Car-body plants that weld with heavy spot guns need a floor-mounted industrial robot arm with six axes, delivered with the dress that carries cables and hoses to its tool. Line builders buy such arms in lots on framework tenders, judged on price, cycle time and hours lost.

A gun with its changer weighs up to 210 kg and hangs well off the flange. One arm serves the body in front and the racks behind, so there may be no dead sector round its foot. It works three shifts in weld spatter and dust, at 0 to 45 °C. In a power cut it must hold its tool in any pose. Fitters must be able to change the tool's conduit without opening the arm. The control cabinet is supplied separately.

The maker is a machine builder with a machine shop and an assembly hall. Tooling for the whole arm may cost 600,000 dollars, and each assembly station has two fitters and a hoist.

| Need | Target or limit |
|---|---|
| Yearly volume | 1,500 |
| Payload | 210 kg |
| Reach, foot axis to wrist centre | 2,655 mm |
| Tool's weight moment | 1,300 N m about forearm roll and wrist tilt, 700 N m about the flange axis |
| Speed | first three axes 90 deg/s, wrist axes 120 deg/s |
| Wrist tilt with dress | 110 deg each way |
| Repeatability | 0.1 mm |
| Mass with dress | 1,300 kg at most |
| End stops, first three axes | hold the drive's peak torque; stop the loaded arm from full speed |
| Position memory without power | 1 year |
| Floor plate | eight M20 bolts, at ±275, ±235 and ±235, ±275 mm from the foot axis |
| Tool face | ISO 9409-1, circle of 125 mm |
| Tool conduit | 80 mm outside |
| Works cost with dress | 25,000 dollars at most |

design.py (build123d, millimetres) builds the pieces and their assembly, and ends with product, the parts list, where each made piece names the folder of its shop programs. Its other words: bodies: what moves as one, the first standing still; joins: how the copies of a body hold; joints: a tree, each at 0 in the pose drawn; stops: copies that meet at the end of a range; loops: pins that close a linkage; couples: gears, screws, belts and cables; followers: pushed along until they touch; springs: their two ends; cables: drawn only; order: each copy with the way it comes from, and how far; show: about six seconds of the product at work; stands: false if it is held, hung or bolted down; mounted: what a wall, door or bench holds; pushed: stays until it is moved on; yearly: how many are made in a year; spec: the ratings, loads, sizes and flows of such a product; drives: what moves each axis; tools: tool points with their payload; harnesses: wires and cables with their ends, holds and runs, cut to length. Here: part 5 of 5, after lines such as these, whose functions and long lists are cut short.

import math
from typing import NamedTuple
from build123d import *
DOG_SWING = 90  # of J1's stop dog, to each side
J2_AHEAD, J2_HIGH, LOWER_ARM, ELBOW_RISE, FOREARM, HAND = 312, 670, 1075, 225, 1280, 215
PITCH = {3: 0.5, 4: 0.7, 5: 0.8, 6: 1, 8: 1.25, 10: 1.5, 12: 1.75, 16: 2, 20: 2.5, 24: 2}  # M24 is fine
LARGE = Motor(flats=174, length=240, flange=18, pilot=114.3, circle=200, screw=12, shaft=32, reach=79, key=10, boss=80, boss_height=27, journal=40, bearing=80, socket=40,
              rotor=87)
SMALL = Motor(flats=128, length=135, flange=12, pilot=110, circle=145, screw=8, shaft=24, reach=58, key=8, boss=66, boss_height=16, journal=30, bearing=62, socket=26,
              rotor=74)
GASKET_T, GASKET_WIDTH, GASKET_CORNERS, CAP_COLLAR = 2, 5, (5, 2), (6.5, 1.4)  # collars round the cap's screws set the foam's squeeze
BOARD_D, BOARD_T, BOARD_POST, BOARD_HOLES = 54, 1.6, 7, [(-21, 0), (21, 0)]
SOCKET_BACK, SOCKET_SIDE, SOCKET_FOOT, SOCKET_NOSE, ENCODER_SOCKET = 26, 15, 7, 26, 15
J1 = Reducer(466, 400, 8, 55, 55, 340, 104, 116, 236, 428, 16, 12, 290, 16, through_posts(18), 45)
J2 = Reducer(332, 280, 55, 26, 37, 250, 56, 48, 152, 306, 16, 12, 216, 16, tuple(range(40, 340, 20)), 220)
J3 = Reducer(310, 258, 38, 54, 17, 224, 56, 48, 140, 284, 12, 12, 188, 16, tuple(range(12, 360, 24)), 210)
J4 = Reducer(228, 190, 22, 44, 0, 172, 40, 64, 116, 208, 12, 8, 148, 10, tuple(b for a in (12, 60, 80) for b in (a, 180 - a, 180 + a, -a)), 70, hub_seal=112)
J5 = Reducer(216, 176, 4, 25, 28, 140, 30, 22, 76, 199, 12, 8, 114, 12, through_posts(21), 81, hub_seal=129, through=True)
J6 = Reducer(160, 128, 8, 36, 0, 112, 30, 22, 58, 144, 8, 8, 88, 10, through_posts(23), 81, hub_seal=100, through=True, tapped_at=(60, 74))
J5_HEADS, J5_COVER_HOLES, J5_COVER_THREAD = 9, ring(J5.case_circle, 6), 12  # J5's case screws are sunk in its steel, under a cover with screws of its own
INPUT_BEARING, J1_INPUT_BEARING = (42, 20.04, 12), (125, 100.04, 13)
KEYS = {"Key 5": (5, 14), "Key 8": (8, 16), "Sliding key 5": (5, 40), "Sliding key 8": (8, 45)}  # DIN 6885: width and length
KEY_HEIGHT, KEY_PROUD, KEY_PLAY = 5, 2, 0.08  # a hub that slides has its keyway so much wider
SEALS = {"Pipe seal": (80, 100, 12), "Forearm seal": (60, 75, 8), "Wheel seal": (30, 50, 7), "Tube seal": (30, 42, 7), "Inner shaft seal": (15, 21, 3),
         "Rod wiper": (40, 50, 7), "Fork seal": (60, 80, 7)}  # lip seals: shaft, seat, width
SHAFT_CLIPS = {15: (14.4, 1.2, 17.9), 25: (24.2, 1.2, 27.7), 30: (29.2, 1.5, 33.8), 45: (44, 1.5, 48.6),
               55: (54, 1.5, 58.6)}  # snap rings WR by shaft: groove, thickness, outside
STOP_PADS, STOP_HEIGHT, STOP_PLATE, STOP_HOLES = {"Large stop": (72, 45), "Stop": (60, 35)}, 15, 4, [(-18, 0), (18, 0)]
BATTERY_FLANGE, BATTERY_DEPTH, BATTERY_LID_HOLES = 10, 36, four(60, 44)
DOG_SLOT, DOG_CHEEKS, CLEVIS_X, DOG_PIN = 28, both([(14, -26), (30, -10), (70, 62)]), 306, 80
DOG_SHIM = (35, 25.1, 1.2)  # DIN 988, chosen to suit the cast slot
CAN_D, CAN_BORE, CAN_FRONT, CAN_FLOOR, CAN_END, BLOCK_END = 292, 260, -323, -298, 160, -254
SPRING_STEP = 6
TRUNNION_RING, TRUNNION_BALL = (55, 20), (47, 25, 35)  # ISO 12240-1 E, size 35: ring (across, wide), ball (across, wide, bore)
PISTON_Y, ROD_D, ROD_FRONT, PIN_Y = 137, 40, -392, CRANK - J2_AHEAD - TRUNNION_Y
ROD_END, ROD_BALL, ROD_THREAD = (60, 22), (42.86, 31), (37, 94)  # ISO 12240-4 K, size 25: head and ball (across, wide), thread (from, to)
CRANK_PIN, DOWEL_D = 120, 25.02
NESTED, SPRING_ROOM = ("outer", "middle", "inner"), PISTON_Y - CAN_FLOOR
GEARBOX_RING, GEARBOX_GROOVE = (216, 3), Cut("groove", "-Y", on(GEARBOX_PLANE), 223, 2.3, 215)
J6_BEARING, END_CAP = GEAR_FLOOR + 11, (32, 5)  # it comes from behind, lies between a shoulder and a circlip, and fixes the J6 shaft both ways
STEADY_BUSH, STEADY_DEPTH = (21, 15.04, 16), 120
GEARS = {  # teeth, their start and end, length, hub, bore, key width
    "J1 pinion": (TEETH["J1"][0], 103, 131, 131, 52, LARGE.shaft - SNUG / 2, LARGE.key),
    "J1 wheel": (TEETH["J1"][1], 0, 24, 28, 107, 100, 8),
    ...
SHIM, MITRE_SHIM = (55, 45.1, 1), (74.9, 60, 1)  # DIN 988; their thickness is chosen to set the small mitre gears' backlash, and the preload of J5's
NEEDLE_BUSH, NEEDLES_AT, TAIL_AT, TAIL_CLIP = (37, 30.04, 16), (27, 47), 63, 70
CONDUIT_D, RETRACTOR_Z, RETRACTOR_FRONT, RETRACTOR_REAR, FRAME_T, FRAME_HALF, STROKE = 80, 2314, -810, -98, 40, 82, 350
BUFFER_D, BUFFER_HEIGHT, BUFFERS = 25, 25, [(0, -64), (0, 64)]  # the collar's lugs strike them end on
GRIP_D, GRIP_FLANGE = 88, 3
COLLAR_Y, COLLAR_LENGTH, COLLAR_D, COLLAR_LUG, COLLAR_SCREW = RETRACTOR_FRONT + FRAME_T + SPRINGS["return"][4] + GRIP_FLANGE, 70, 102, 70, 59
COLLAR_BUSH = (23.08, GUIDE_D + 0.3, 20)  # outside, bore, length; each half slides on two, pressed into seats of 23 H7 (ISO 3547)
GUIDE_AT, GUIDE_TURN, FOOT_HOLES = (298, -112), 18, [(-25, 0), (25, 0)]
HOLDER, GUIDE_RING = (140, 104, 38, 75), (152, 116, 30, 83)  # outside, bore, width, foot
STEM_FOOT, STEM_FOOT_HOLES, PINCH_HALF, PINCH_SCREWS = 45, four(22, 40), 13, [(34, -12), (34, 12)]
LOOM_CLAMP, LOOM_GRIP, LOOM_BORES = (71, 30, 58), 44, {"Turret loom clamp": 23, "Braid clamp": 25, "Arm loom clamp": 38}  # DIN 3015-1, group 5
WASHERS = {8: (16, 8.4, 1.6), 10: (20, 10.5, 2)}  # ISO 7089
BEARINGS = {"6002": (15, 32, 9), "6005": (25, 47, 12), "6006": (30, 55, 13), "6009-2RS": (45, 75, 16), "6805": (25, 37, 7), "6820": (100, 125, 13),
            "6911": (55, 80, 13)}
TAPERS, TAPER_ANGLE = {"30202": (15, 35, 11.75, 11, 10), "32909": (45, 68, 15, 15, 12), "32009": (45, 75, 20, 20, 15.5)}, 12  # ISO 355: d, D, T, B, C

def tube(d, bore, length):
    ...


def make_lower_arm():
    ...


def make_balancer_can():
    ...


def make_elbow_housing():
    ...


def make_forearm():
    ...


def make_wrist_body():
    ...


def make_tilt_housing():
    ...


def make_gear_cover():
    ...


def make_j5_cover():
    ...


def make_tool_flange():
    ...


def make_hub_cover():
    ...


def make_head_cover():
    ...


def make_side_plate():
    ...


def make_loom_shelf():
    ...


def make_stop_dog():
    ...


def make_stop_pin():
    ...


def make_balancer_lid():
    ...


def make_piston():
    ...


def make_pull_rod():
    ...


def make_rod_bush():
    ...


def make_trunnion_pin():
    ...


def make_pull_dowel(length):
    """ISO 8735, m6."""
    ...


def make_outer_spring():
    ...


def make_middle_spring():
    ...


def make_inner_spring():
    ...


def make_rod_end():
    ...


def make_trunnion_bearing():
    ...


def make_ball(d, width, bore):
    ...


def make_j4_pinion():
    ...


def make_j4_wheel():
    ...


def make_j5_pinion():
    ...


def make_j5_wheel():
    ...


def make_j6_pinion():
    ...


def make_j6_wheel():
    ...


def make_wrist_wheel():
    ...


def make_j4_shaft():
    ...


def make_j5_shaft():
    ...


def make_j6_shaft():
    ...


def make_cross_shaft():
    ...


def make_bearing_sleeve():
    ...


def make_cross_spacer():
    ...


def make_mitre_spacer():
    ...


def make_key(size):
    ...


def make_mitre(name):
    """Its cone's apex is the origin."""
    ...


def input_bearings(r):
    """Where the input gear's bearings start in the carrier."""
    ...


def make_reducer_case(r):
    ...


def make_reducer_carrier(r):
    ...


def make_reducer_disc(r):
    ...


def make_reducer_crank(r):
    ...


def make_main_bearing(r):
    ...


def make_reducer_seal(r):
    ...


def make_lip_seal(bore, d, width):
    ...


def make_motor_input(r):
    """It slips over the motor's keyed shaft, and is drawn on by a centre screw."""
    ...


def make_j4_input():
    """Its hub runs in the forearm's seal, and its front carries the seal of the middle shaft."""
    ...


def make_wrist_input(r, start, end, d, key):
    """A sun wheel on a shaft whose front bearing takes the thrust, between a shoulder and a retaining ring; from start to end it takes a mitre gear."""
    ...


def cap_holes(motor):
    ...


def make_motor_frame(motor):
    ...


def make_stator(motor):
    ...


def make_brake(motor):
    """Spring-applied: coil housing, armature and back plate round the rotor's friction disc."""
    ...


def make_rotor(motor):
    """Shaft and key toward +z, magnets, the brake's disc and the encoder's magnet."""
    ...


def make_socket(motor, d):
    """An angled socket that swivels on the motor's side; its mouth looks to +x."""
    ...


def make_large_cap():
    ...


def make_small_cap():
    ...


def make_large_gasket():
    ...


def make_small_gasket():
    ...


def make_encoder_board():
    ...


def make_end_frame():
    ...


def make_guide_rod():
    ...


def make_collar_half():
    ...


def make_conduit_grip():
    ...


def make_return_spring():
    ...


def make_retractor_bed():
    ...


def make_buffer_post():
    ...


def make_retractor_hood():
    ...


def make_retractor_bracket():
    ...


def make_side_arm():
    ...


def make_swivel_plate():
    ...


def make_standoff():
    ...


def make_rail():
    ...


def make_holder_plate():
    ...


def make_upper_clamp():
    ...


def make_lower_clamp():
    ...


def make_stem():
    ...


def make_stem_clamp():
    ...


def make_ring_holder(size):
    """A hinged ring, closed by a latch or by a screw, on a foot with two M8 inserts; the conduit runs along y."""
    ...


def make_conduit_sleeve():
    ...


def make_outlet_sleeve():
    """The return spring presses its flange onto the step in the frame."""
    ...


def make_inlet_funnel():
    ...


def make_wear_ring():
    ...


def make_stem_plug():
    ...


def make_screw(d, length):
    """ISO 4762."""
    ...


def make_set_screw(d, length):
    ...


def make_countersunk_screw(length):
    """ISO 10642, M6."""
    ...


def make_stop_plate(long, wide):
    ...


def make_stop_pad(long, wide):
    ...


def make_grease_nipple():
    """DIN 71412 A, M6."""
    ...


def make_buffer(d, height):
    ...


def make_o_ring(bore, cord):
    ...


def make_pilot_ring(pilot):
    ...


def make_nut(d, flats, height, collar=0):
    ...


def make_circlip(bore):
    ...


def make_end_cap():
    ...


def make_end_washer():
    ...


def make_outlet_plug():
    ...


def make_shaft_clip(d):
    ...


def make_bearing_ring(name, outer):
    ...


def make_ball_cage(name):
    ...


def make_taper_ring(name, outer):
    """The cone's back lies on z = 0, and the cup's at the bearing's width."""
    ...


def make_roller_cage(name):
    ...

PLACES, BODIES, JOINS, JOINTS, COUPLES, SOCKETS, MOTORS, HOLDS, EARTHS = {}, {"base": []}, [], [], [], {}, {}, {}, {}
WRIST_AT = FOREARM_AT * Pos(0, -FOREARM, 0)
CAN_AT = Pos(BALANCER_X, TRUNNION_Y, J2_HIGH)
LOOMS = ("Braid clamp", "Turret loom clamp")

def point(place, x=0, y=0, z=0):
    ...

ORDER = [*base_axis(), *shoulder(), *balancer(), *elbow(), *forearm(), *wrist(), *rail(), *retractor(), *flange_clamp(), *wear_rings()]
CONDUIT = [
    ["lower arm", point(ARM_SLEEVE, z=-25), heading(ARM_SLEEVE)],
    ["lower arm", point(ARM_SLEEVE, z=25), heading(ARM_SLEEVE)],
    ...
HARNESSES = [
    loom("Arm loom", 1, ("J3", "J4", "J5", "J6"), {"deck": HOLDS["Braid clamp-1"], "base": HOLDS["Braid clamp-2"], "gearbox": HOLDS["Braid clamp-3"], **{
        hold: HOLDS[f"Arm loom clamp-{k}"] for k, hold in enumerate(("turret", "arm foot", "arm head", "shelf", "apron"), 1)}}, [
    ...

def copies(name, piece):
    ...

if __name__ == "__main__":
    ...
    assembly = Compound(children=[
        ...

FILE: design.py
        *copies("Large rotor", make_rotor(LARGE)),  # Large rotor
        *copies("Large power socket", make_socket(LARGE, LARGE.socket)),  # Large power socket
        *copies("Large encoder socket", make_socket(LARGE, ENCODER_SOCKET)),  # Large encoder socket
        *copies("Encoder board", make_encoder_board()),  # Encoder board
        *copies("Large cap", make_large_cap()),  # Large cap
        *copies("Large gasket", make_large_gasket()),  # Large gasket
        *copies("J2 reducer case", make_reducer_case(J2)),  # J2 reducer case
        *copies("J2 carrier", make_reducer_carrier(J2)),  # J2 carrier
        *copies("J2 cycloid disc", make_reducer_disc(J2)),  # J2 cycloid disc
        *copies("J2 crank", make_reducer_crank(J2)),  # J2 crank
        *copies("J2 main bearing", make_main_bearing(J2)),  # J2 main bearing
        *copies("J2 lip seal", make_reducer_seal(J2)),  # J2 lip seal
        *copies("J2 O-ring", make_pilot_ring(J2.body)),  # J2 O-ring
        *copies("Lower arm", make_lower_arm()),  # Lower arm
        *copies("Large stop plate", make_stop_plate(*STOP_PADS["Large stop"])),  # Large stop plate
        *copies("Large stop pad", make_stop_pad(*STOP_PADS["Large stop"])),  # Large stop pad
        *copies("Stop plate", make_stop_plate(*STOP_PADS["Stop"])),  # Stop plate
        *copies("Stop pad", make_stop_pad(*STOP_PADS["Stop"])),  # Stop pad
        *copies("Stop screw", make_countersunk_screw(16)),  # Stop screw
        *copies("Stop dog", make_stop_dog()),  # Stop dog
        *copies("Stop pin", make_stop_pin()),  # Stop pin
        *copies("Stop pin screw", make_set_screw(10, 16)),  # Stop pin screw
        *copies("Dog pin", make_pull_dowel(DOG_PIN)),  # Dog pin
        *copies("Dog shim", tube(*DOG_SHIM)),  # Dog shim
        *copies("Hub cover", make_hub_cover()),  # Hub cover
        *copies("J2 input gear", make_motor_input(J2)),  # J2 input gear
        *copies("Balancer can", make_balancer_can()),  # Balancer can
        *copies("Trunnion bearing", make_trunnion_bearing()),  # Trunnion bearing
        *copies("Trunnion ball", make_ball(*TRUNNION_BALL)),  # Trunnion ball
        *copies("Grease nipple", make_grease_nipple()),  # Grease nipple
        *copies("Rod bush", make_rod_bush()),  # Rod bush
        *copies("Outer spring", make_outer_spring()),  # Outer spring
        *copies("Middle spring", make_middle_spring()),  # Middle spring
        *copies("Inner spring", make_inner_spring()),  # Inner spring
        *copies("Pull rod", make_pull_rod()),  # Pull rod
        *copies("Piston", make_piston()),  # Piston
        *copies("Rod end", make_rod_end()),  # Rod end
        *copies("Rod end ball", make_ball(*ROD_BALL, 25.06)),  # Rod end ball
        *copies("Jam nut", make_nut(24, 36, 12)),  # Jam nut
        *copies("Balancer lid", make_balancer_lid()),  # Balancer lid
        *copies("Trunnion pin", make_trunnion_pin()),  # Trunnion pin
        *copies("Crank pin", make_pull_dowel(CRANK_PIN)),  # Crank pin
        *copies("Crank pin screw", make_set_screw(10, 25)),  # Crank pin screw
        *copies("Lid plug", make_set_screw(16, 12)),  # Lid plug
        *copies("Elbow housing", make_elbow_housing()),  # Elbow housing
        *copies("J3 reducer case", make_reducer_case(J3)),  # J3 reducer case
        *copies("J3 carrier", make_reducer_carrier(J3)),  # J3 carrier
        *copies("J3 cycloid disc", make_reducer_disc(J3)),  # J3 cycloid disc
        *copies("J3 crank", make_reducer_crank(J3)),  # J3 crank
        *copies("J3 main bearing", make_main_bearing(J3)),  # J3 main bearing
        *copies("J3 lip seal", make_reducer_seal(J3)),  # J3 lip seal
        *copies("J3 O-ring", make_pilot_ring(J3.body)),  # J3 O-ring
        *copies("Head cover", make_head_cover()),  # Head cover
        *copies("J3 input gear", make_motor_input(J3)),  # J3 input gear
        *copies("Loom shelf", make_loom_shelf()),  # Loom shelf
        *copies("Side plate", make_side_plate()),  # Side plate
        *copies("Forearm", make_forearm()),  # Forearm
        *copies("J4 shaft", make_j4_shaft()),  # J4 shaft
        *copies("J5 shaft", make_j5_shaft()),  # J5 shaft
        *copies("J6 shaft", make_j6_shaft()),  # J6 shaft
        *copies("J4 wheel", make_j4_wheel()),  # J4 wheel
        *copies("J5 wheel", make_j5_wheel()),  # J5 wheel
        *copies("J6 wheel", make_j6_wheel()),  # J6 wheel
        *copies("Steady bush", tube(*STEADY_BUSH)),  # Steady bush
        *copies("Small circlip", make_circlip(32)),  # Small circlip
        *copies("End cap", make_end_cap()),  # End cap
        *copies("Outlet plug", make_outlet_plug()),  # Outlet plug
        *copies("Bearing 6002 inner", make_bearing_ring("6002", False)),  # Bearing 6002 inner
        *copies("Bearing 6002 balls", make_ball_cage("6002")),  # Bearing 6002 balls
        *copies("Bearing 6002 outer", make_bearing_ring("6002", True)),  # Bearing 6002 outer
        *copies("Gearbox O-ring", make_o_ring(*GEARBOX_RING)),  # Gearbox O-ring
        *copies("Bearing 32909 inner", make_taper_ring("32909", False)),  # Bearing 32909 inner
        *copies("Bearing 32909 rollers", make_roller_cage("32909")),  # Bearing 32909 rollers
        *copies("Bearing 32909 outer", make_taper_ring("32909", True)),  # Bearing 32909 outer
        *copies("Bearing 32009 inner", make_taper_ring("32009", False)),  # Bearing 32009 inner
        *copies("Bearing 32009 rollers", make_roller_cage("32009")),  # Bearing 32009 rollers
        *copies("Bearing 32009 outer", make_taper_ring("32009", True)),  # Bearing 32009 outer
        *copies("Bearing 6009-2RS inner", make_bearing_ring("6009-2RS", False)),  # Bearing 6009-2RS inner
        *copies("Bearing 6009-2RS balls", make_ball_cage("6009-2RS")),  # Bearing 6009-2RS balls
        *copies("Bearing 6009-2RS outer", make_bearing_ring("6009-2RS", True)),  # Bearing 6009-2RS outer
        *copies("Snap ring 15", make_shaft_clip(15)),  # Snap ring 15
        *copies("Snap ring 25", make_shaft_clip(25)),  # Snap ring 25
        *copies("Snap ring 30", make_shaft_clip(30)),  # Snap ring 30
        *copies("Snap ring 45", make_shaft_clip(45)),  # Snap ring 45
        *copies("Snap ring 55", make_shaft_clip(55)),  # Snap ring 55
        *copies("Flange washer", tube(*WASHERS[10])),  # Flange washer
        *copies("Key 8", make_key("Key 8")),  # Key 8
        *copies("Sliding key 8", make_key("Sliding key 8")),  # Sliding key 8
        *copies("J4 input gear", make_j4_input()),  # J4 input gear
        *copies("Bearing 6006 inner", make_bearing_ring("6006", False)),  # Bearing 6006 inner
        *copies("Bearing 6006 balls", make_ball_cage("6006")),  # Bearing 6006 balls
        *copies("Bearing 6006 outer", make_bearing_ring("6006", True)),  # Bearing 6006 outer
        *copies("Key 5", make_key("Key 5")),  # Key 5
        *copies("Sliding key 5", make_key("Sliding key 5")),  # Sliding key 5
        *copies("J4 reducer case", make_reducer_case(J4)),  # J4 reducer case
        *copies("J4 carrier", make_reducer_carrier(J4)),  # J4 carrier
        *copies("J4 cycloid disc", make_reducer_disc(J4)),  # J4 cycloid disc
        *copies("J4 crank", make_reducer_crank(J4)),  # J4 crank
        *copies("J4 main bearing", make_main_bearing(J4)),  # J4 main bearing
        *copies("J4 lip seal", make_reducer_seal(J4)),  # J4 lip seal
        *copies("J4 O-ring", make_pilot_ring(J4.body)),  # J4 O-ring
        *copies("J4 hub O-ring", make_pilot_ring(J4.hub_seal)),  # J4 hub O-ring
        *copies("Wrist body", make_wrist_body()),  # Wrist body
        *copies("Tilt housing", make_tilt_housing()),  # Tilt housing
        *copies("J5 drive mitre gear", make_mitre("drive")),  # J5 drive mitre gear
        *copies("J6 drive mitre gear", make_mitre("inner")),  # J6 drive mitre gear
        *copies("J5 input gear", make_wrist_input(J5, 61, 94, 20, 6)),  # J5 input gear
        *copies("J6 input gear", make_wrist_input(J6, -42, -20, 15, 5)),  # J6 input gear
        *copies("Bearing 6805 inner", make_bearing_ring("6805", False)),  # Bearing 6805 inner
        *copies("Bearing 6805 balls", make_ball_cage("6805")),  # Bearing 6805 balls
        *copies("Bearing 6805 outer", make_bearing_ring("6805", True)),  # Bearing 6805 outer
        *copies("Needle bush", tube(*NEEDLE_BUSH)),  # Needle bush
        *copies("Mitre spacer", make_mitre_spacer()),  # Mitre spacer
        *copies("Mitre shim", tube(*MITRE_SHIM)),  # Mitre shim
        *copies("Circlip", make_circlip(75)),  # Circlip
        *copies("J5 reducer case", make_reducer_case(J5)),  # J5 reducer case
        *copies("J5 carrier", make_reducer_carrier(J5)),  # J5 carrier
        *copies("J5 cycloid disc", make_reducer_disc(J5)),  # J5 cycloid disc
        *copies("J5 crank", make_reducer_crank(J5)),  # J5 crank
        *copies("J5 main bearing", make_main_bearing(J5)),  # J5 main bearing
        *copies("J5 lip seal", make_reducer_seal(J5)),  # J5 lip seal
        *copies("J5 O-ring", make_pilot_ring(J5.body)),  # J5 O-ring
        *copies("J5 hub O-ring", make_pilot_ring(J5.hub_seal)),  # J5 hub O-ring
        *copies("J5 input bearing", tube(*INPUT_BEARING)),  # J5 input bearing
        *copies("J5 driven mitre gear", make_mitre("driven")),  # J5 driven mitre gear
        *copies("J5 cover", make_j5_cover()),  # J5 cover
        *copies("Bearing 6911 inner", make_bearing_ring("6911", False)),  # Bearing 6911 inner
        *copies("Bearing 6911 balls", make_ball_cage("6911")),  # Bearing 6911 balls
        *copies("Bearing 6911 outer", make_bearing_ring("6911", True)),  # Bearing 6911 outer
        *copies("Bearing 30202 inner", make_taper_ring("30202", False)),  # Bearing 30202 inner
        *copies("Bearing 30202 rollers", make_roller_cage("30202")),  # Bearing 30202 rollers
        *copies("Bearing 30202 outer", make_taper_ring("30202", True)),  # Bearing 30202 outer
        *copies("Bearing 6005 inner", make_bearing_ring("6005", False)),  # Bearing 6005 inner
        *copies("Bearing 6005 balls", make_ball_cage("6005")),  # Bearing 6005 balls
        *copies("Bearing 6005 outer", make_bearing_ring("6005", True)),  # Bearing 6005 outer
        *copies("Shim", tube(*SHIM)),  # Shim
        *copies("Bearing sleeve", make_bearing_sleeve()),  # Bearing sleeve
        *copies("Cross shaft", make_cross_shaft()),  # Cross shaft
        *copies("Cross spacer", make_cross_spacer()),  # Cross spacer
        *copies("End washer", make_end_washer()),  # End washer
        *copies("End screw", make_countersunk_screw(16)),  # End screw
        *copies("Fork seal", make_lip_seal(*SEALS["Fork seal"])),  # Fork seal
        *copies("Small mitre gear", make_mitre("small")),  # Small mitre gear
        *copies("Wrist wheel", make_wrist_wheel()),  # Wrist wheel
        *copies("Gear cover", make_gear_cover()),  # Gear cover
        *copies("J6 reducer case", make_reducer_case(J6)),  # J6 reducer case
        *copies("J6 carrier", make_reducer_carrier(J6)),  # J6 carrier
        *copies("J6 cycloid disc", make_reducer_disc(J6)),  # J6 cycloid disc
        *copies("J6 crank", make_reducer_crank(J6)),  # J6 crank
        *copies("J6 main bearing", make_main_bearing(J6)),  # J6 main bearing
        *copies("J6 lip seal", make_reducer_seal(J6)),  # J6 lip seal
        *copies("J6 O-ring", make_pilot_ring(J6.body)),  # J6 O-ring
        *copies("J6 hub O-ring", make_pilot_ring(J6.hub_seal)),  # J6 hub O-ring
        *copies("J6 input bearing", tube(*INPUT_BEARING)),  # J6 input bearing
        *copies("Tool flange", make_tool_flange()),  # Tool flange
        *copies("Wrist grease plug", make_set_screw(6, 6)),  # Wrist grease plug
        *copies("J6 pinion", make_j6_pinion()),  # J6 pinion
        *copies("Small motor frame", make_motor_frame(SMALL)),  # Small motor frame
        *copies("Small stator", make_stator(SMALL)),  # Small stator
        *copies("Small brake", make_brake(SMALL)),  # Small brake
        *copies("Small motor O-ring", make_pilot_ring(SMALL.pilot)),  # Small motor O-ring
        *copies("Small motor bearing", tube(SMALL.bearing, SMALL.journal + 0.05, 14)),  # Small motor bearing
        *copies("Small rotor", make_rotor(SMALL)),  # Small rotor
        *copies("Small power socket", make_socket(SMALL, SMALL.socket)),  # Small power socket
        *copies("Small encoder socket", make_socket(SMALL, ENCODER_SOCKET)),  # Small encoder socket
        *copies("Small cap", make_small_cap()),  # Small cap
        *copies("Small gasket", make_small_gasket()),  # Small gasket
        *copies("J5 pinion", make_j5_pinion()),  # J5 pinion
        *copies("J4 pinion", make_j4_pinion()),  # J4 pinion
        *copies("Standoff", make_standoff()),  # Standoff
        *copies("Rail", make_rail()),  # Rail
        *copies("Ring holder", make_ring_holder(HOLDER)),  # Ring holder
        *copies("Conduit sleeve", make_conduit_sleeve()),  # Conduit sleeve
        *copies("End frame", make_end_frame()),  # End frame
        *copies("Retractor bracket", make_retractor_bracket()),  # Retractor bracket
        *copies("Retractor bed", make_retractor_bed()),  # Retractor bed
        *copies("Buffer", make_buffer(BUFFER_D, BUFFER_HEIGHT)),  # Buffer
        *copies("Buffer post", make_buffer_post()),  # Buffer post
        *copies("Side arm", make_side_arm()),  # Side arm
        *copies("Washer", tube(*WASHERS[8])),  # Washer
        *copies("Swivel plate", make_swivel_plate()),  # Swivel plate
        *copies("Guide ring", make_ring_holder(GUIDE_RING)),  # Guide ring
        *copies("Lock nut M8", make_nut(8, 13, 6.8, 9.2)),  # Lock nut M8
        *copies("Outlet sleeve", make_outlet_sleeve()),  # Outlet sleeve
        *copies("Guide rod", make_guide_rod()),  # Guide rod
        *copies("Return spring", make_return_spring()),  # Return spring
        *copies("Conduit grip", make_conduit_grip()),  # Conduit grip
        *copies("Collar half", make_collar_half()),  # Collar half
        *copies("Collar bush", tube(*COLLAR_BUSH)),  # Collar bush
        *copies("Lock nut M5", make_nut(5, 8, 4.7, 6.2)),  # Lock nut M5
        *copies("Inlet funnel", make_inlet_funnel()),  # Inlet funnel
        *copies("Retractor hood", make_retractor_hood()),  # Retractor hood
        *copies("Upper clamp", make_upper_clamp()),  # Upper clamp
        *copies("Lower clamp", make_lower_clamp()),  # Lower clamp
        *copies("Stem", make_stem()),  # Stem
        *copies("Stem clamp", make_stem_clamp()),  # Stem clamp
        *copies("Stem plug", make_stem_plug()),  # Stem plug
        *copies("Holder plate", make_holder_plate()),  # Holder plate
        *copies("Wear ring", make_wear_ring()),  # Wear ring
        *copies("Screw M3x6", make_screw(3, 6)),  # Screw M3x6
        *copies("Screw M4x10", make_screw(4, 10)),  # Screw M4x10
        *copies("Screw M4x16", make_screw(4, 16)),  # Screw M4x16
        *copies("Screw M5x8", make_screw(5, 8)),  # Screw M5x8
        *copies("Screw M5x20", make_screw(5, 20)),  # Screw M5x20
        *copies("Screw M5x30", make_screw(5, 30)),  # Screw M5x30
        *copies("Screw M6x12", make_screw(6, 12)),  # Screw M6x12
        *copies("Screw M6x16", make_screw(6, 16)),  # Screw M6x16
        *copies("Screw M6x30", make_screw(6, 30)),  # Screw M6x30
        *copies("Screw M6x50", make_screw(6, 50)),  # Screw M6x50
        *copies("Screw M6x55", make_screw(6, 55)),  # Screw M6x55
        *copies("Screw M8x16", make_screw(8, 16)),  # Screw M8x16
        *copies("Screw M8x20", make_screw(8, 20)),  # Screw M8x20
        *copies("Screw M8x25", make_screw(8, 25)),  # Screw M8x25
        *copies("Screw M8x30", make_screw(8, 30)),  # Screw M8x30
        *copies("Screw M8x35", make_screw(8, 35)),  # Screw M8x35
        *copies("Screw M8x50", make_screw(8, 50)),  # Screw M8x50
        *copies("Screw M10x25", make_screw(10, 25)),  # Screw M10x25
        *copies("Screw M10x30", make_screw(10, 30)),  # Screw M10x30
        *copies("Screw M10x45", make_screw(10, 45)),  # Screw M10x45
        *copies("Screw M10x50", make_screw(10, 50)),  # Screw M10x50
        *copies("Screw M12x35", make_screw(12, 35)),  # Screw M12x35
        *copies("Screw M12x60", make_screw(12, 60)),  # Screw M12x60
        *copies("Screw M12x65", make_screw(12, 65)),  # Screw M12x65
        *copies("Screw M16x50", make_screw(16, 50)),  # Screw M16x50
        *copies("Screw M16x55", make_screw(16, 55)),  # Screw M16x55
        *copies("Screw M16x70", make_screw(16, 70)),  # Screw M16x70
        *copies("Screw M20x50", make_screw(20, 50)),  # Screw M20x50
    ])

YELLOW, GREY, BLACK, DARK = "#ecea84 paint", "#a4a4a4 paint", "#1c1e1e paint", "#404040 paint"
IRON, ALLOY, SHEET, STRONG_SHEET = "ductile iron", "aluminium A356", "mild steel S235", "structural steel S355"  # the A356 comes from the foundry as T6
GEAR_STEEL, SHAFTING = "alloy steel 42CrMo4", "hardened shaft steel"
PAINTED_OVER = ("Screw M4x10", "Screw M5x20", "Screw M8x30", "Screw M10x30", "Screw M10x45")
MADE = [
    (IRON, GREY, "Base"),
    (IRON, YELLOW, "Turret", "Lower arm", "Balancer can", "Wrist body", "Tilt housing"),
    (IRON, "cast iron", "Piston"),
    (ALLOY, YELLOW, "Elbow housing", "Forearm", "Gear cover", "J5 cover"),
    (ALLOY, BLACK, "End frame"),
    ("steel C45", YELLOW, "Tool flange"),
    (STRONG_SHEET, "zinc steel", "Stop pin"),
    (GEAR_STEEL, "blackened steel", "Stop dog"),
    ("steel C45", "steel", "Cable pipe", "Bearing sleeve", "Cross spacer", "Mitre spacer"),
    (STRONG_SHEET, "steel", "Large draw washer", "Small draw washer"),
    (STRONG_SHEET, YELLOW, "Balancer lid"),
    ("case-hardening steel 16MnCr5", "blackened steel", "Trunnion pin"),
    (GEAR_STEEL, "steel", *GEARS, "Cross shaft"),
    (SHAFTING, "steel", "J4 shaft", "J5 shaft", "J6 shaft", "Pull rod"),
    ("phosphor bronze", "bronze", "Rod bush"),
    ("spring steel", "steel", "Outer spring", "Middle spring", "Inner spring", "Return spring"),
    (SHEET, GREY, "Connector panel"),
    (SHEET, YELLOW, "Hub cover", "Head cover", "Side plate", "Loom shelf"),
    (SHEET, BLACK, "Standoff", "Rail", "Upper clamp", "Lower clamp", "Stem"),
    (SHEET, DARK, "Side arm"),
    (STRONG_SHEET, "zinc steel", "Retractor bed"),
    (SHEET, "zinc steel", "Retractor bracket", "Swivel plate", "Holder plate", "Buffer post", "Loom tray"),
    ("aluminium 5052-H32", DARK, "Retractor hood"),
    ("aluminium 6061-T6", "aluminium", "Guide rod", "Pipe cap"),
    ("aluminium 6063-T6", BLACK, "Collar half"),
    ("PC-ABS", "#e01010 plastic", "Large cap"),
    ("PC-ABS", "#ecea84 plastic", "Small cap"),
    ("foam", "black rubber", "Large gasket", "Small gasket"),  # closed cells
    ("FR4", "green plastic", "Encoder board"),
]


def tapped(d, points, start, end, male=False):
    return [{"male": male, "d": d, "pitch": PITCH[d], "from": [u, v, start], "to": [u, v, end]} for u, v in points]


def bought(name, finish, material, grams=None, **more):
    return {"bought": name, "finish": finish, "material": material, **({"grams": grams} if grams else {}), **more}


def reducer_pieces(axis, r, rated, kilograms):
    name, share = f"cycloidal reducer {rated} N m, ratio {r.ratio}", lambda part: round(kilograms * 1000 * part)
    return {
        f"{axis} reducer case": bought(name, {"J1": "#777777 paint", "J2": BLACK, "J4": DARK}.get(axis, YELLOW), "steel", share(0.3),
                                       threads=tapped(r.case_screw, r.case_holes, 0, 20) if r.tapped_at else tapped(5, J5_COVER_HOLES, 0, J5_COVER_THREAD) * (r is J5)),
        f"{axis} carrier": bought(name, "steel", "steel", share(0.38), threads=[] if r.through else tapped(r.hub_screw, r.hub_holes, r.top, r.top - 2 * r.hub_screw)),
        f"{axis} cycloid disc": bought(name, "steel", "steel", share(0.075)),
        f"{axis} crank": bought(name, "steel", "steel", share(0.017)),
        f"{axis} main bearing": bought(name, "chrome", "steel", share(0.04)),
        f"{axis} lip seal": bought(name, "black rubber", "rubber NBR", share(0.001)),
        f"{axis} O-ring": bought(name, "black rubber", "rubber NBR"),
        **({f"{axis} hub O-ring": bought(name, "black rubber", "rubber NBR")} if r.hub_seal else {}),
        **({"J1 port O-ring": bought(name, "black rubber", "rubber NBR")} if r is J1 else {}),
        f"{axis} input gear": bought(name, "steel", "steel", share(0.014)),
        **({f"{axis} input bearing": bought(name, "chrome", "steel", 310 if r is J1 else 68)} if input_bearings(r) else {}),
    }


def motor_pieces(size, motor, name, finish, kilograms):
    share = lambda part: round(kilograms * 1000 * part)
    return {
        f"{size} motor frame": bought(name, finish, "aluminium", share(0.22),
                                      threads=tapped(3, BOARD_HOLES, motor.length + BOARD_POST, motor.length) + tapped(4, cap_holes(motor),
                                          motor.length + CAP_COLLAR[1], motor.length - 10)),
        f"{size} stator": bought(name, "copper", "steel", share(0.36)),
        f"{size} rotor": bought(name, "steel", "steel", share(0.22), threads=tapped(8, [(0, 0)], motor.reach, motor.reach - 20)),
        f"{size} brake": bought(name, "zinc steel", "steel", share(0.16)),
        f"{size} motor bearing": bought(name, "chrome", "steel", share(0.02)),
        f"{size} motor O-ring": bought(name, "black rubber", "rubber NBR"),
        f"{size} power socket": bought(name, finish, "zinc", 260 if motor is LARGE else 110),  # 6 pins, 630 V: M40 for 70 A, M23 for 28 A
        f"{size} encoder socket": bought(name, finish, "zinc", 40),  # M12, 8 pins
    }


product = {
    "name": "Six-axis industrial robot arm with cable dress",
    "yearly": 1500,
    "pieces": {
        **{name: {"folder": name.lower().replace(" ", "_"), "material": material, "finish": finish} for material, finish, *names in MADE for name in names},
        **{name: {"bought": name.replace("Screw", "ISO4762"),
                  "finish": YELLOW if name in PAINTED_OVER else "blackened steel"} for name in PLACES if name.startswith("Screw")},
        **reducer_pieces("J1", J1, 4900, 95), **reducer_pieces("J2", J2, 5600, 52), **reducer_pieces("J3", J3, 5300, 43.5),
        **reducer_pieces("J4", J4, 1500, 14), **reducer_pieces("J5", J5, 1500, 11), **reducer_pieces("J6", J6, 850, 6),
        **motor_pieces("Large", LARGE, "AC servo motor 5.5 kW 30 N m 4000 rpm with 35 N m brake", "#2a2a2a paint", 29),
        **motor_pieces("Small", SMALL, "AC servo motor 2.7 kW 9 N m 5000 rpm with 12 N m brake", YELLOW, 9),
        **{f"Bearing {size} {side}": bought(f"deep-groove ball bearing {size}", "chrome", "steel") for size in BEARINGS for side in ("inner", "balls", "outer")},
        **{f"Bearing {size} {side}": bought(f"tapered roller bearing {size}", "chrome", "steel") for size in TAPERS for side in ("inner", "rollers", "outer")},
        "Needle bush": bought("needle roller bearing HK3016", "chrome", "steel", 32),
        "Steady bush": bought("needle roller bearing HK1516-2RS, sealed and greased for life", "chrome", "steel", 15),
        "End washer": bought("countersunk shaft-end washer 20 x 4 for M6, hardened", "blackened steel", "steel"),
        "End screw": {"bought": "ISO10642 M6x16"},
        "End cap": bought("bore sealing cap {} x {} NBR".format(*END_CAP), "black rubber", "rubber NBR"),
        "Outlet plug": bought("flanged screw plug M16, precoated with thread sealant", YELLOW, "steel", threads=tapped(16, [(0, 0)], 0, -12, True)),
        "Dog shim": bought("shim ring DIN 988 25 x 35 x 1.2", "steel", "steel"),
        "Mitre shim": bought("shim ring DIN 988 60 x 75 x 1", "steel", "steel"),
        "Shim": bought("shim ring DIN 988 45 x 55 x 1", "steel", "steel"),
        **{name: bought("spherical plain bearing GE35 UK-2RS, PTFE lined and sealed", "chrome", "steel") for name in ("Trunnion bearing", "Trunnion ball")},
        "Grease nipple": bought("grease nipple DIN 71412 A M6", "zinc steel", "steel", threads=tapped(6, [(0, 0)], 0, -5.5, True)),
        "Rod end": bought("rod end 25 mm, M24x2, PTFE lined and sealed, 100 kN", "zinc steel", "steel", 480,
                          threads=[{"male": True, "d": 24, "pitch": PITCH[24], "from": [0, ROD_THREAD[0], 0], "to": [0, ROD_THREAD[1], 0]}]),
        "Rod end ball": bought("rod end 25 mm, M24x2, PTFE lined and sealed, 100 kN", "chrome", "steel", 170),
        "Jam nut": {"bought": "ISO4035 M24x2"},
        "Lid plug": {"bought": "ISO4026 M16x12", "finish": YELLOW},
        "Crank pin screw": {"bought": "ISO4026 M10x25"},
        **{name: bought(f"hardened pull dowel ISO 8735, 25 m6 x {length}", "steel", "steel", threads=tapped(16, [(0, 0)], 0, -24))
           for name, length in (("Crank pin", CRANK_PIN), ("Dog pin", DOG_PIN))},
        **{name: bought("lip seal {} x {} x {} NBR".format(*size), "black rubber", "rubber NBR") for name, size in SEALS.items()},
        "Pipe grommet": bought("rubber edge ring for 76 x 3 tube", "black rubber", "rubber NBR"),

        "Gearbox O-ring": {"bought": "ORING {}x{}".format(*GEARBOX_RING)},
        "Circlip": bought("circlip DIN 472 75 x 2.5", "blackened steel", "spring steel", flexible=True),
        "Small circlip": bought("circlip DIN 472 32 x 1.2", "blackened steel", "spring steel", flexible=True),
        **{f"Snap ring {d}": bought(f"snap ring WR{d}", "blackened steel", "spring steel", flexible=True) for d, size in SHAFT_CLIPS.items()},
        "J6 drive mitre gear": bought("case-hardened, ground mitre gear m2 z20, long hub, bore 15 F7, sliding keyway", "steel", "steel", 240),
        "Small mitre gear": bought("case-hardened, ground mitre gear m2 z20, bore 15", "steel", "steel", 80),
        "J5 drive mitre gear": bought("case-hardened, ground mitre gear m2.5 z24, long hub, bore 30 F7, sliding keyway", "steel", "steel", 660),
        "J5 driven mitre gear": bought("case-hardened, ground mitre gear m2.5 z24, bore 20", "steel", "steel", 250),
        **{name: bought(f"parallel key DIN 6885 {width} x {KEY_HEIGHT} x {length}", "steel", "steel") for name, (width, length) in KEYS.items()},
        "Set screw": {"bought": "ISO4026 M6x8"},
        "Grease plug": {"bought": "ISO4026 M10x10"},
        "Wrist grease plug": {"bought": "ISO4026 M6x6", "finish": YELLOW},
        "Earth stud": {"bought": "ISO4026 M6x25", "finish": "zinc steel"},
        "Earth nut": {"bought": "ISO4032 M6", "finish": "zinc steel"},
        "Lock nut M6": {"bought": "ISO7040 M6"},
        "Toothed washer": bought("serrated lock washer DIN 6798 A 6.4", "zinc steel", "spring steel"),
        **{f"{size} {part}": bought(f"stop pad {long} x {wide} x {STOP_HEIGHT}, urethane 60 Shore D bonded to a steel plate", *look)
           for size, (long, wide) in STOP_PADS.items() for part, look in (("pad", ("#ecea84 plastic", "TPU")), ("plate", (YELLOW, "steel")))},
        "Stop screw": {"bought": "ISO10642 M6x16"},
        "Stop pin screw": {"bought": "ISO4026 M10x16", "finish": GREY},
        "Drain plug": {"bought": "ISO4026 M16x12", "finish": GREY},
        "Stem plug": bought("ribbed tube plug 30 mm", "black plastic", "LDPE", 5),
        "Lock nut M5": {"bought": "ISO7040 M5"},
        "Lock nut M8": {"bought": "ISO7040 M8"},
        "Washer": {"bought": "ISO7089 M8"},
        "Flange washer": {"bought": "ISO7089 M10", "finish": YELLOW},
        "Inlet socket": bought("modular heavy-duty panel socket, size 24 B, 48 crimp contacts, 500 V, 70 A on the motor contacts", "grey paint", "aluminium", 380),
        "Battery box": bought("battery box for four D cells, with 0.5 A fuse, leads and brass inserts", "black plastic", "ABS", 160,
                              threads=tapped(4, BATTERY_LID_HOLES, BATTERY_FLANGE, 1)),
        "Battery lid": bought("battery box lid", "black plastic", "ABS", 45),
        "Cell": bought("alkaline D cell LR20 1.5 V", "blue paint", "steel", 140),
        **{name: bought(f"split cable clamp DIN 3015, {bore} mm", "black plastic" if name in LOOMS else "#ecea84 plastic", "PA6", 75) for name, bore in LOOM_BORES.items()},
        "Ring holder": bought("hinged conduit clamp NW70", "#181818 plastic", "PA6-GF30", 380, threads=tapped(8, FOOT_HOLES, 0, 18)),
        "Guide ring": bought("conduit guide ring NW95", "#303030 plastic", "PA6-GF30", 330, threads=tapped(8, FOOT_HOLES, 0, 18)),
        "Conduit sleeve": bought("conduit grip sleeve NW70", "#9a9ca8 plastic", "PA6", 150),
        "Conduit grip": bought("conduit spring holder NW70", "#181818 plastic", "PA6", 110),
        "Collar bush": bought("dry-running plastic plain bush 20 x 23 x 20", "black plastic", "PA6"),
        "Outlet sleeve": bought("conduit sliding sleeve NW70", "#303030 plastic", "PA6", 220),
        "Inlet funnel": bought("conduit trumpet NW70", "#181818 plastic", "PA6", 380),
        "Wear ring": bought("split conduit protector NW70", "#3a3a3a plastic", "PA6", 120),
        "Stem clamp": bought("flanged tube clamp 30 mm", "aluminium", "aluminium", 520, threads=[
            *({"male": False, "d": 8, "pitch": PITCH[8], "from": [-STEM_FOOT, y, z], "to": [11 - STEM_FOOT, y, z]} for z, y in STEM_FOOT_HOLES),
            *({"male": False, "d": 8, "pitch": PITCH[8], "from": [x, 1, z], "to": [x, PINCH_HALF, z]} for x, z in PINCH_SCREWS)]),
        "Buffer": bought("urethane buffer 25 x 25, 90 Shore A, M6 stud", "black rubber", "TPU", 24, threads=tapped(6, [(0, 0)], 0, -6, True)),
    },
    "bodies": BODIES,
    "joins": JOINS,
    "joints": JOINTS,
    "couples": COUPLES,
    "loops": [{"between": ["rod", "lower arm"], "at": point(CAN_AT, y=PIN_Y), "axis": [1, 0, 0]}],
    "stops": [{"joint": "retractor", "at": STROKE, "between": ["Collar half-1", "Buffer-1"]}, {"joint": "retractor", "at": 0, "between": ["Collar half-1", "Buffer-2"]},
              *({"joint": "stop dog", "at": side * DOG_SWING, "between": ["Stop dog-1", "Turret-1"]} for side in (-1, 1))],
    "followers": [{"joint": "stop dog", "between": ["Stop dog-1", "Stop pin-1"], "pushed": True}],
    "springs": [
        *({"copy": f"{name.title()} spring-1", "from": ["can", point(CAN_AT, y=CAN_FLOOR + k * SPRING_STEP)],
           "to": ["rod", point(CAN_AT, y=PISTON_Y - k * SPRING_STEP)]} for k, name in enumerate(NESTED)),
        {"copy": "Return spring-1", "from": ["elbow", [0, RETRACTOR_FRONT + FRAME_T, RETRACTOR_Z]], "to": ["collar", [0, COLLAR_Y - GRIP_FLANGE, RETRACTOR_Z]]},
    ],
    # rated: the motor's torque x the ratio x 0.65 to 0.85; peak: what the reducer bears.
    # With 210 kg at the wrist's allowed moment, J3 holds 5,200 N m, and of J2's 10,700 the balancer leaves 5,600 at most to the drive.
    # J6's motor turns with J5 as well as with J4
    "drives": [{"joint": axis, "by": MOTORS[axis]["by"], "rated": rated, "peak": peak, "speed": speed, "brake": True, **more} for axis, rated, peak, speed, more in (
        ("J1", 4500, 11000, 120, {}), ("J2", 5600, 14000, 105, {}), ("J3", 5300, 9500, 110, {}),
        ("J4", 1450, 3000, 140, {}), ("J5", 1450, 3000, 140, {"with": "J4"}), ("J6", 850, 1600, 220, {"with": "J4"}))],
    "tools": [{"on": "Tool flange-1", "at": point(WRIST_AT, y=-HAND), "payload_kg": 210}],
    "harnesses": HARNESSES,
    "cables": [{"d": CONDUIT_D, "finish": "#00469b plastic", "through": CONDUIT}],
    "order": ORDER,
    "stands": False,
    "mounted": ["Base-1"],
    "spec": {"grams": 1120000, "mates": [["Tool flange-1", "PCD 125"]]},
    "show": [
        {"move": {"J1": 50, "J2": 35, "J3": 15, "J4": 0, "J5": -60, "J6": 40, "retractor": 150}, "seconds": 1.4},
        {"move": {"J1": 20, "J2": 48, "J3": 30, "J4": 45, "J5": -50, "J6": -30, "retractor": 200}, "seconds": 1.0},
        {"move": {"J1": -20, "J2": -25, "J3": -5, "J4": 0, "J5": -25, "J6": 0, "retractor": 60}, "seconds": 1.3},
        {"move": {"J1": -60, "J2": 25, "J3": 0, "J4": -50, "J5": -55, "J6": 60, "retractor": 180}, "seconds": 1.2},
        {"move": {"J1": 0, "J2": 0, "J3": 0, "J4": 0, "J5": 0, "J6": 0, "retractor": 0}, "seconds": 1.3},
    ],
}
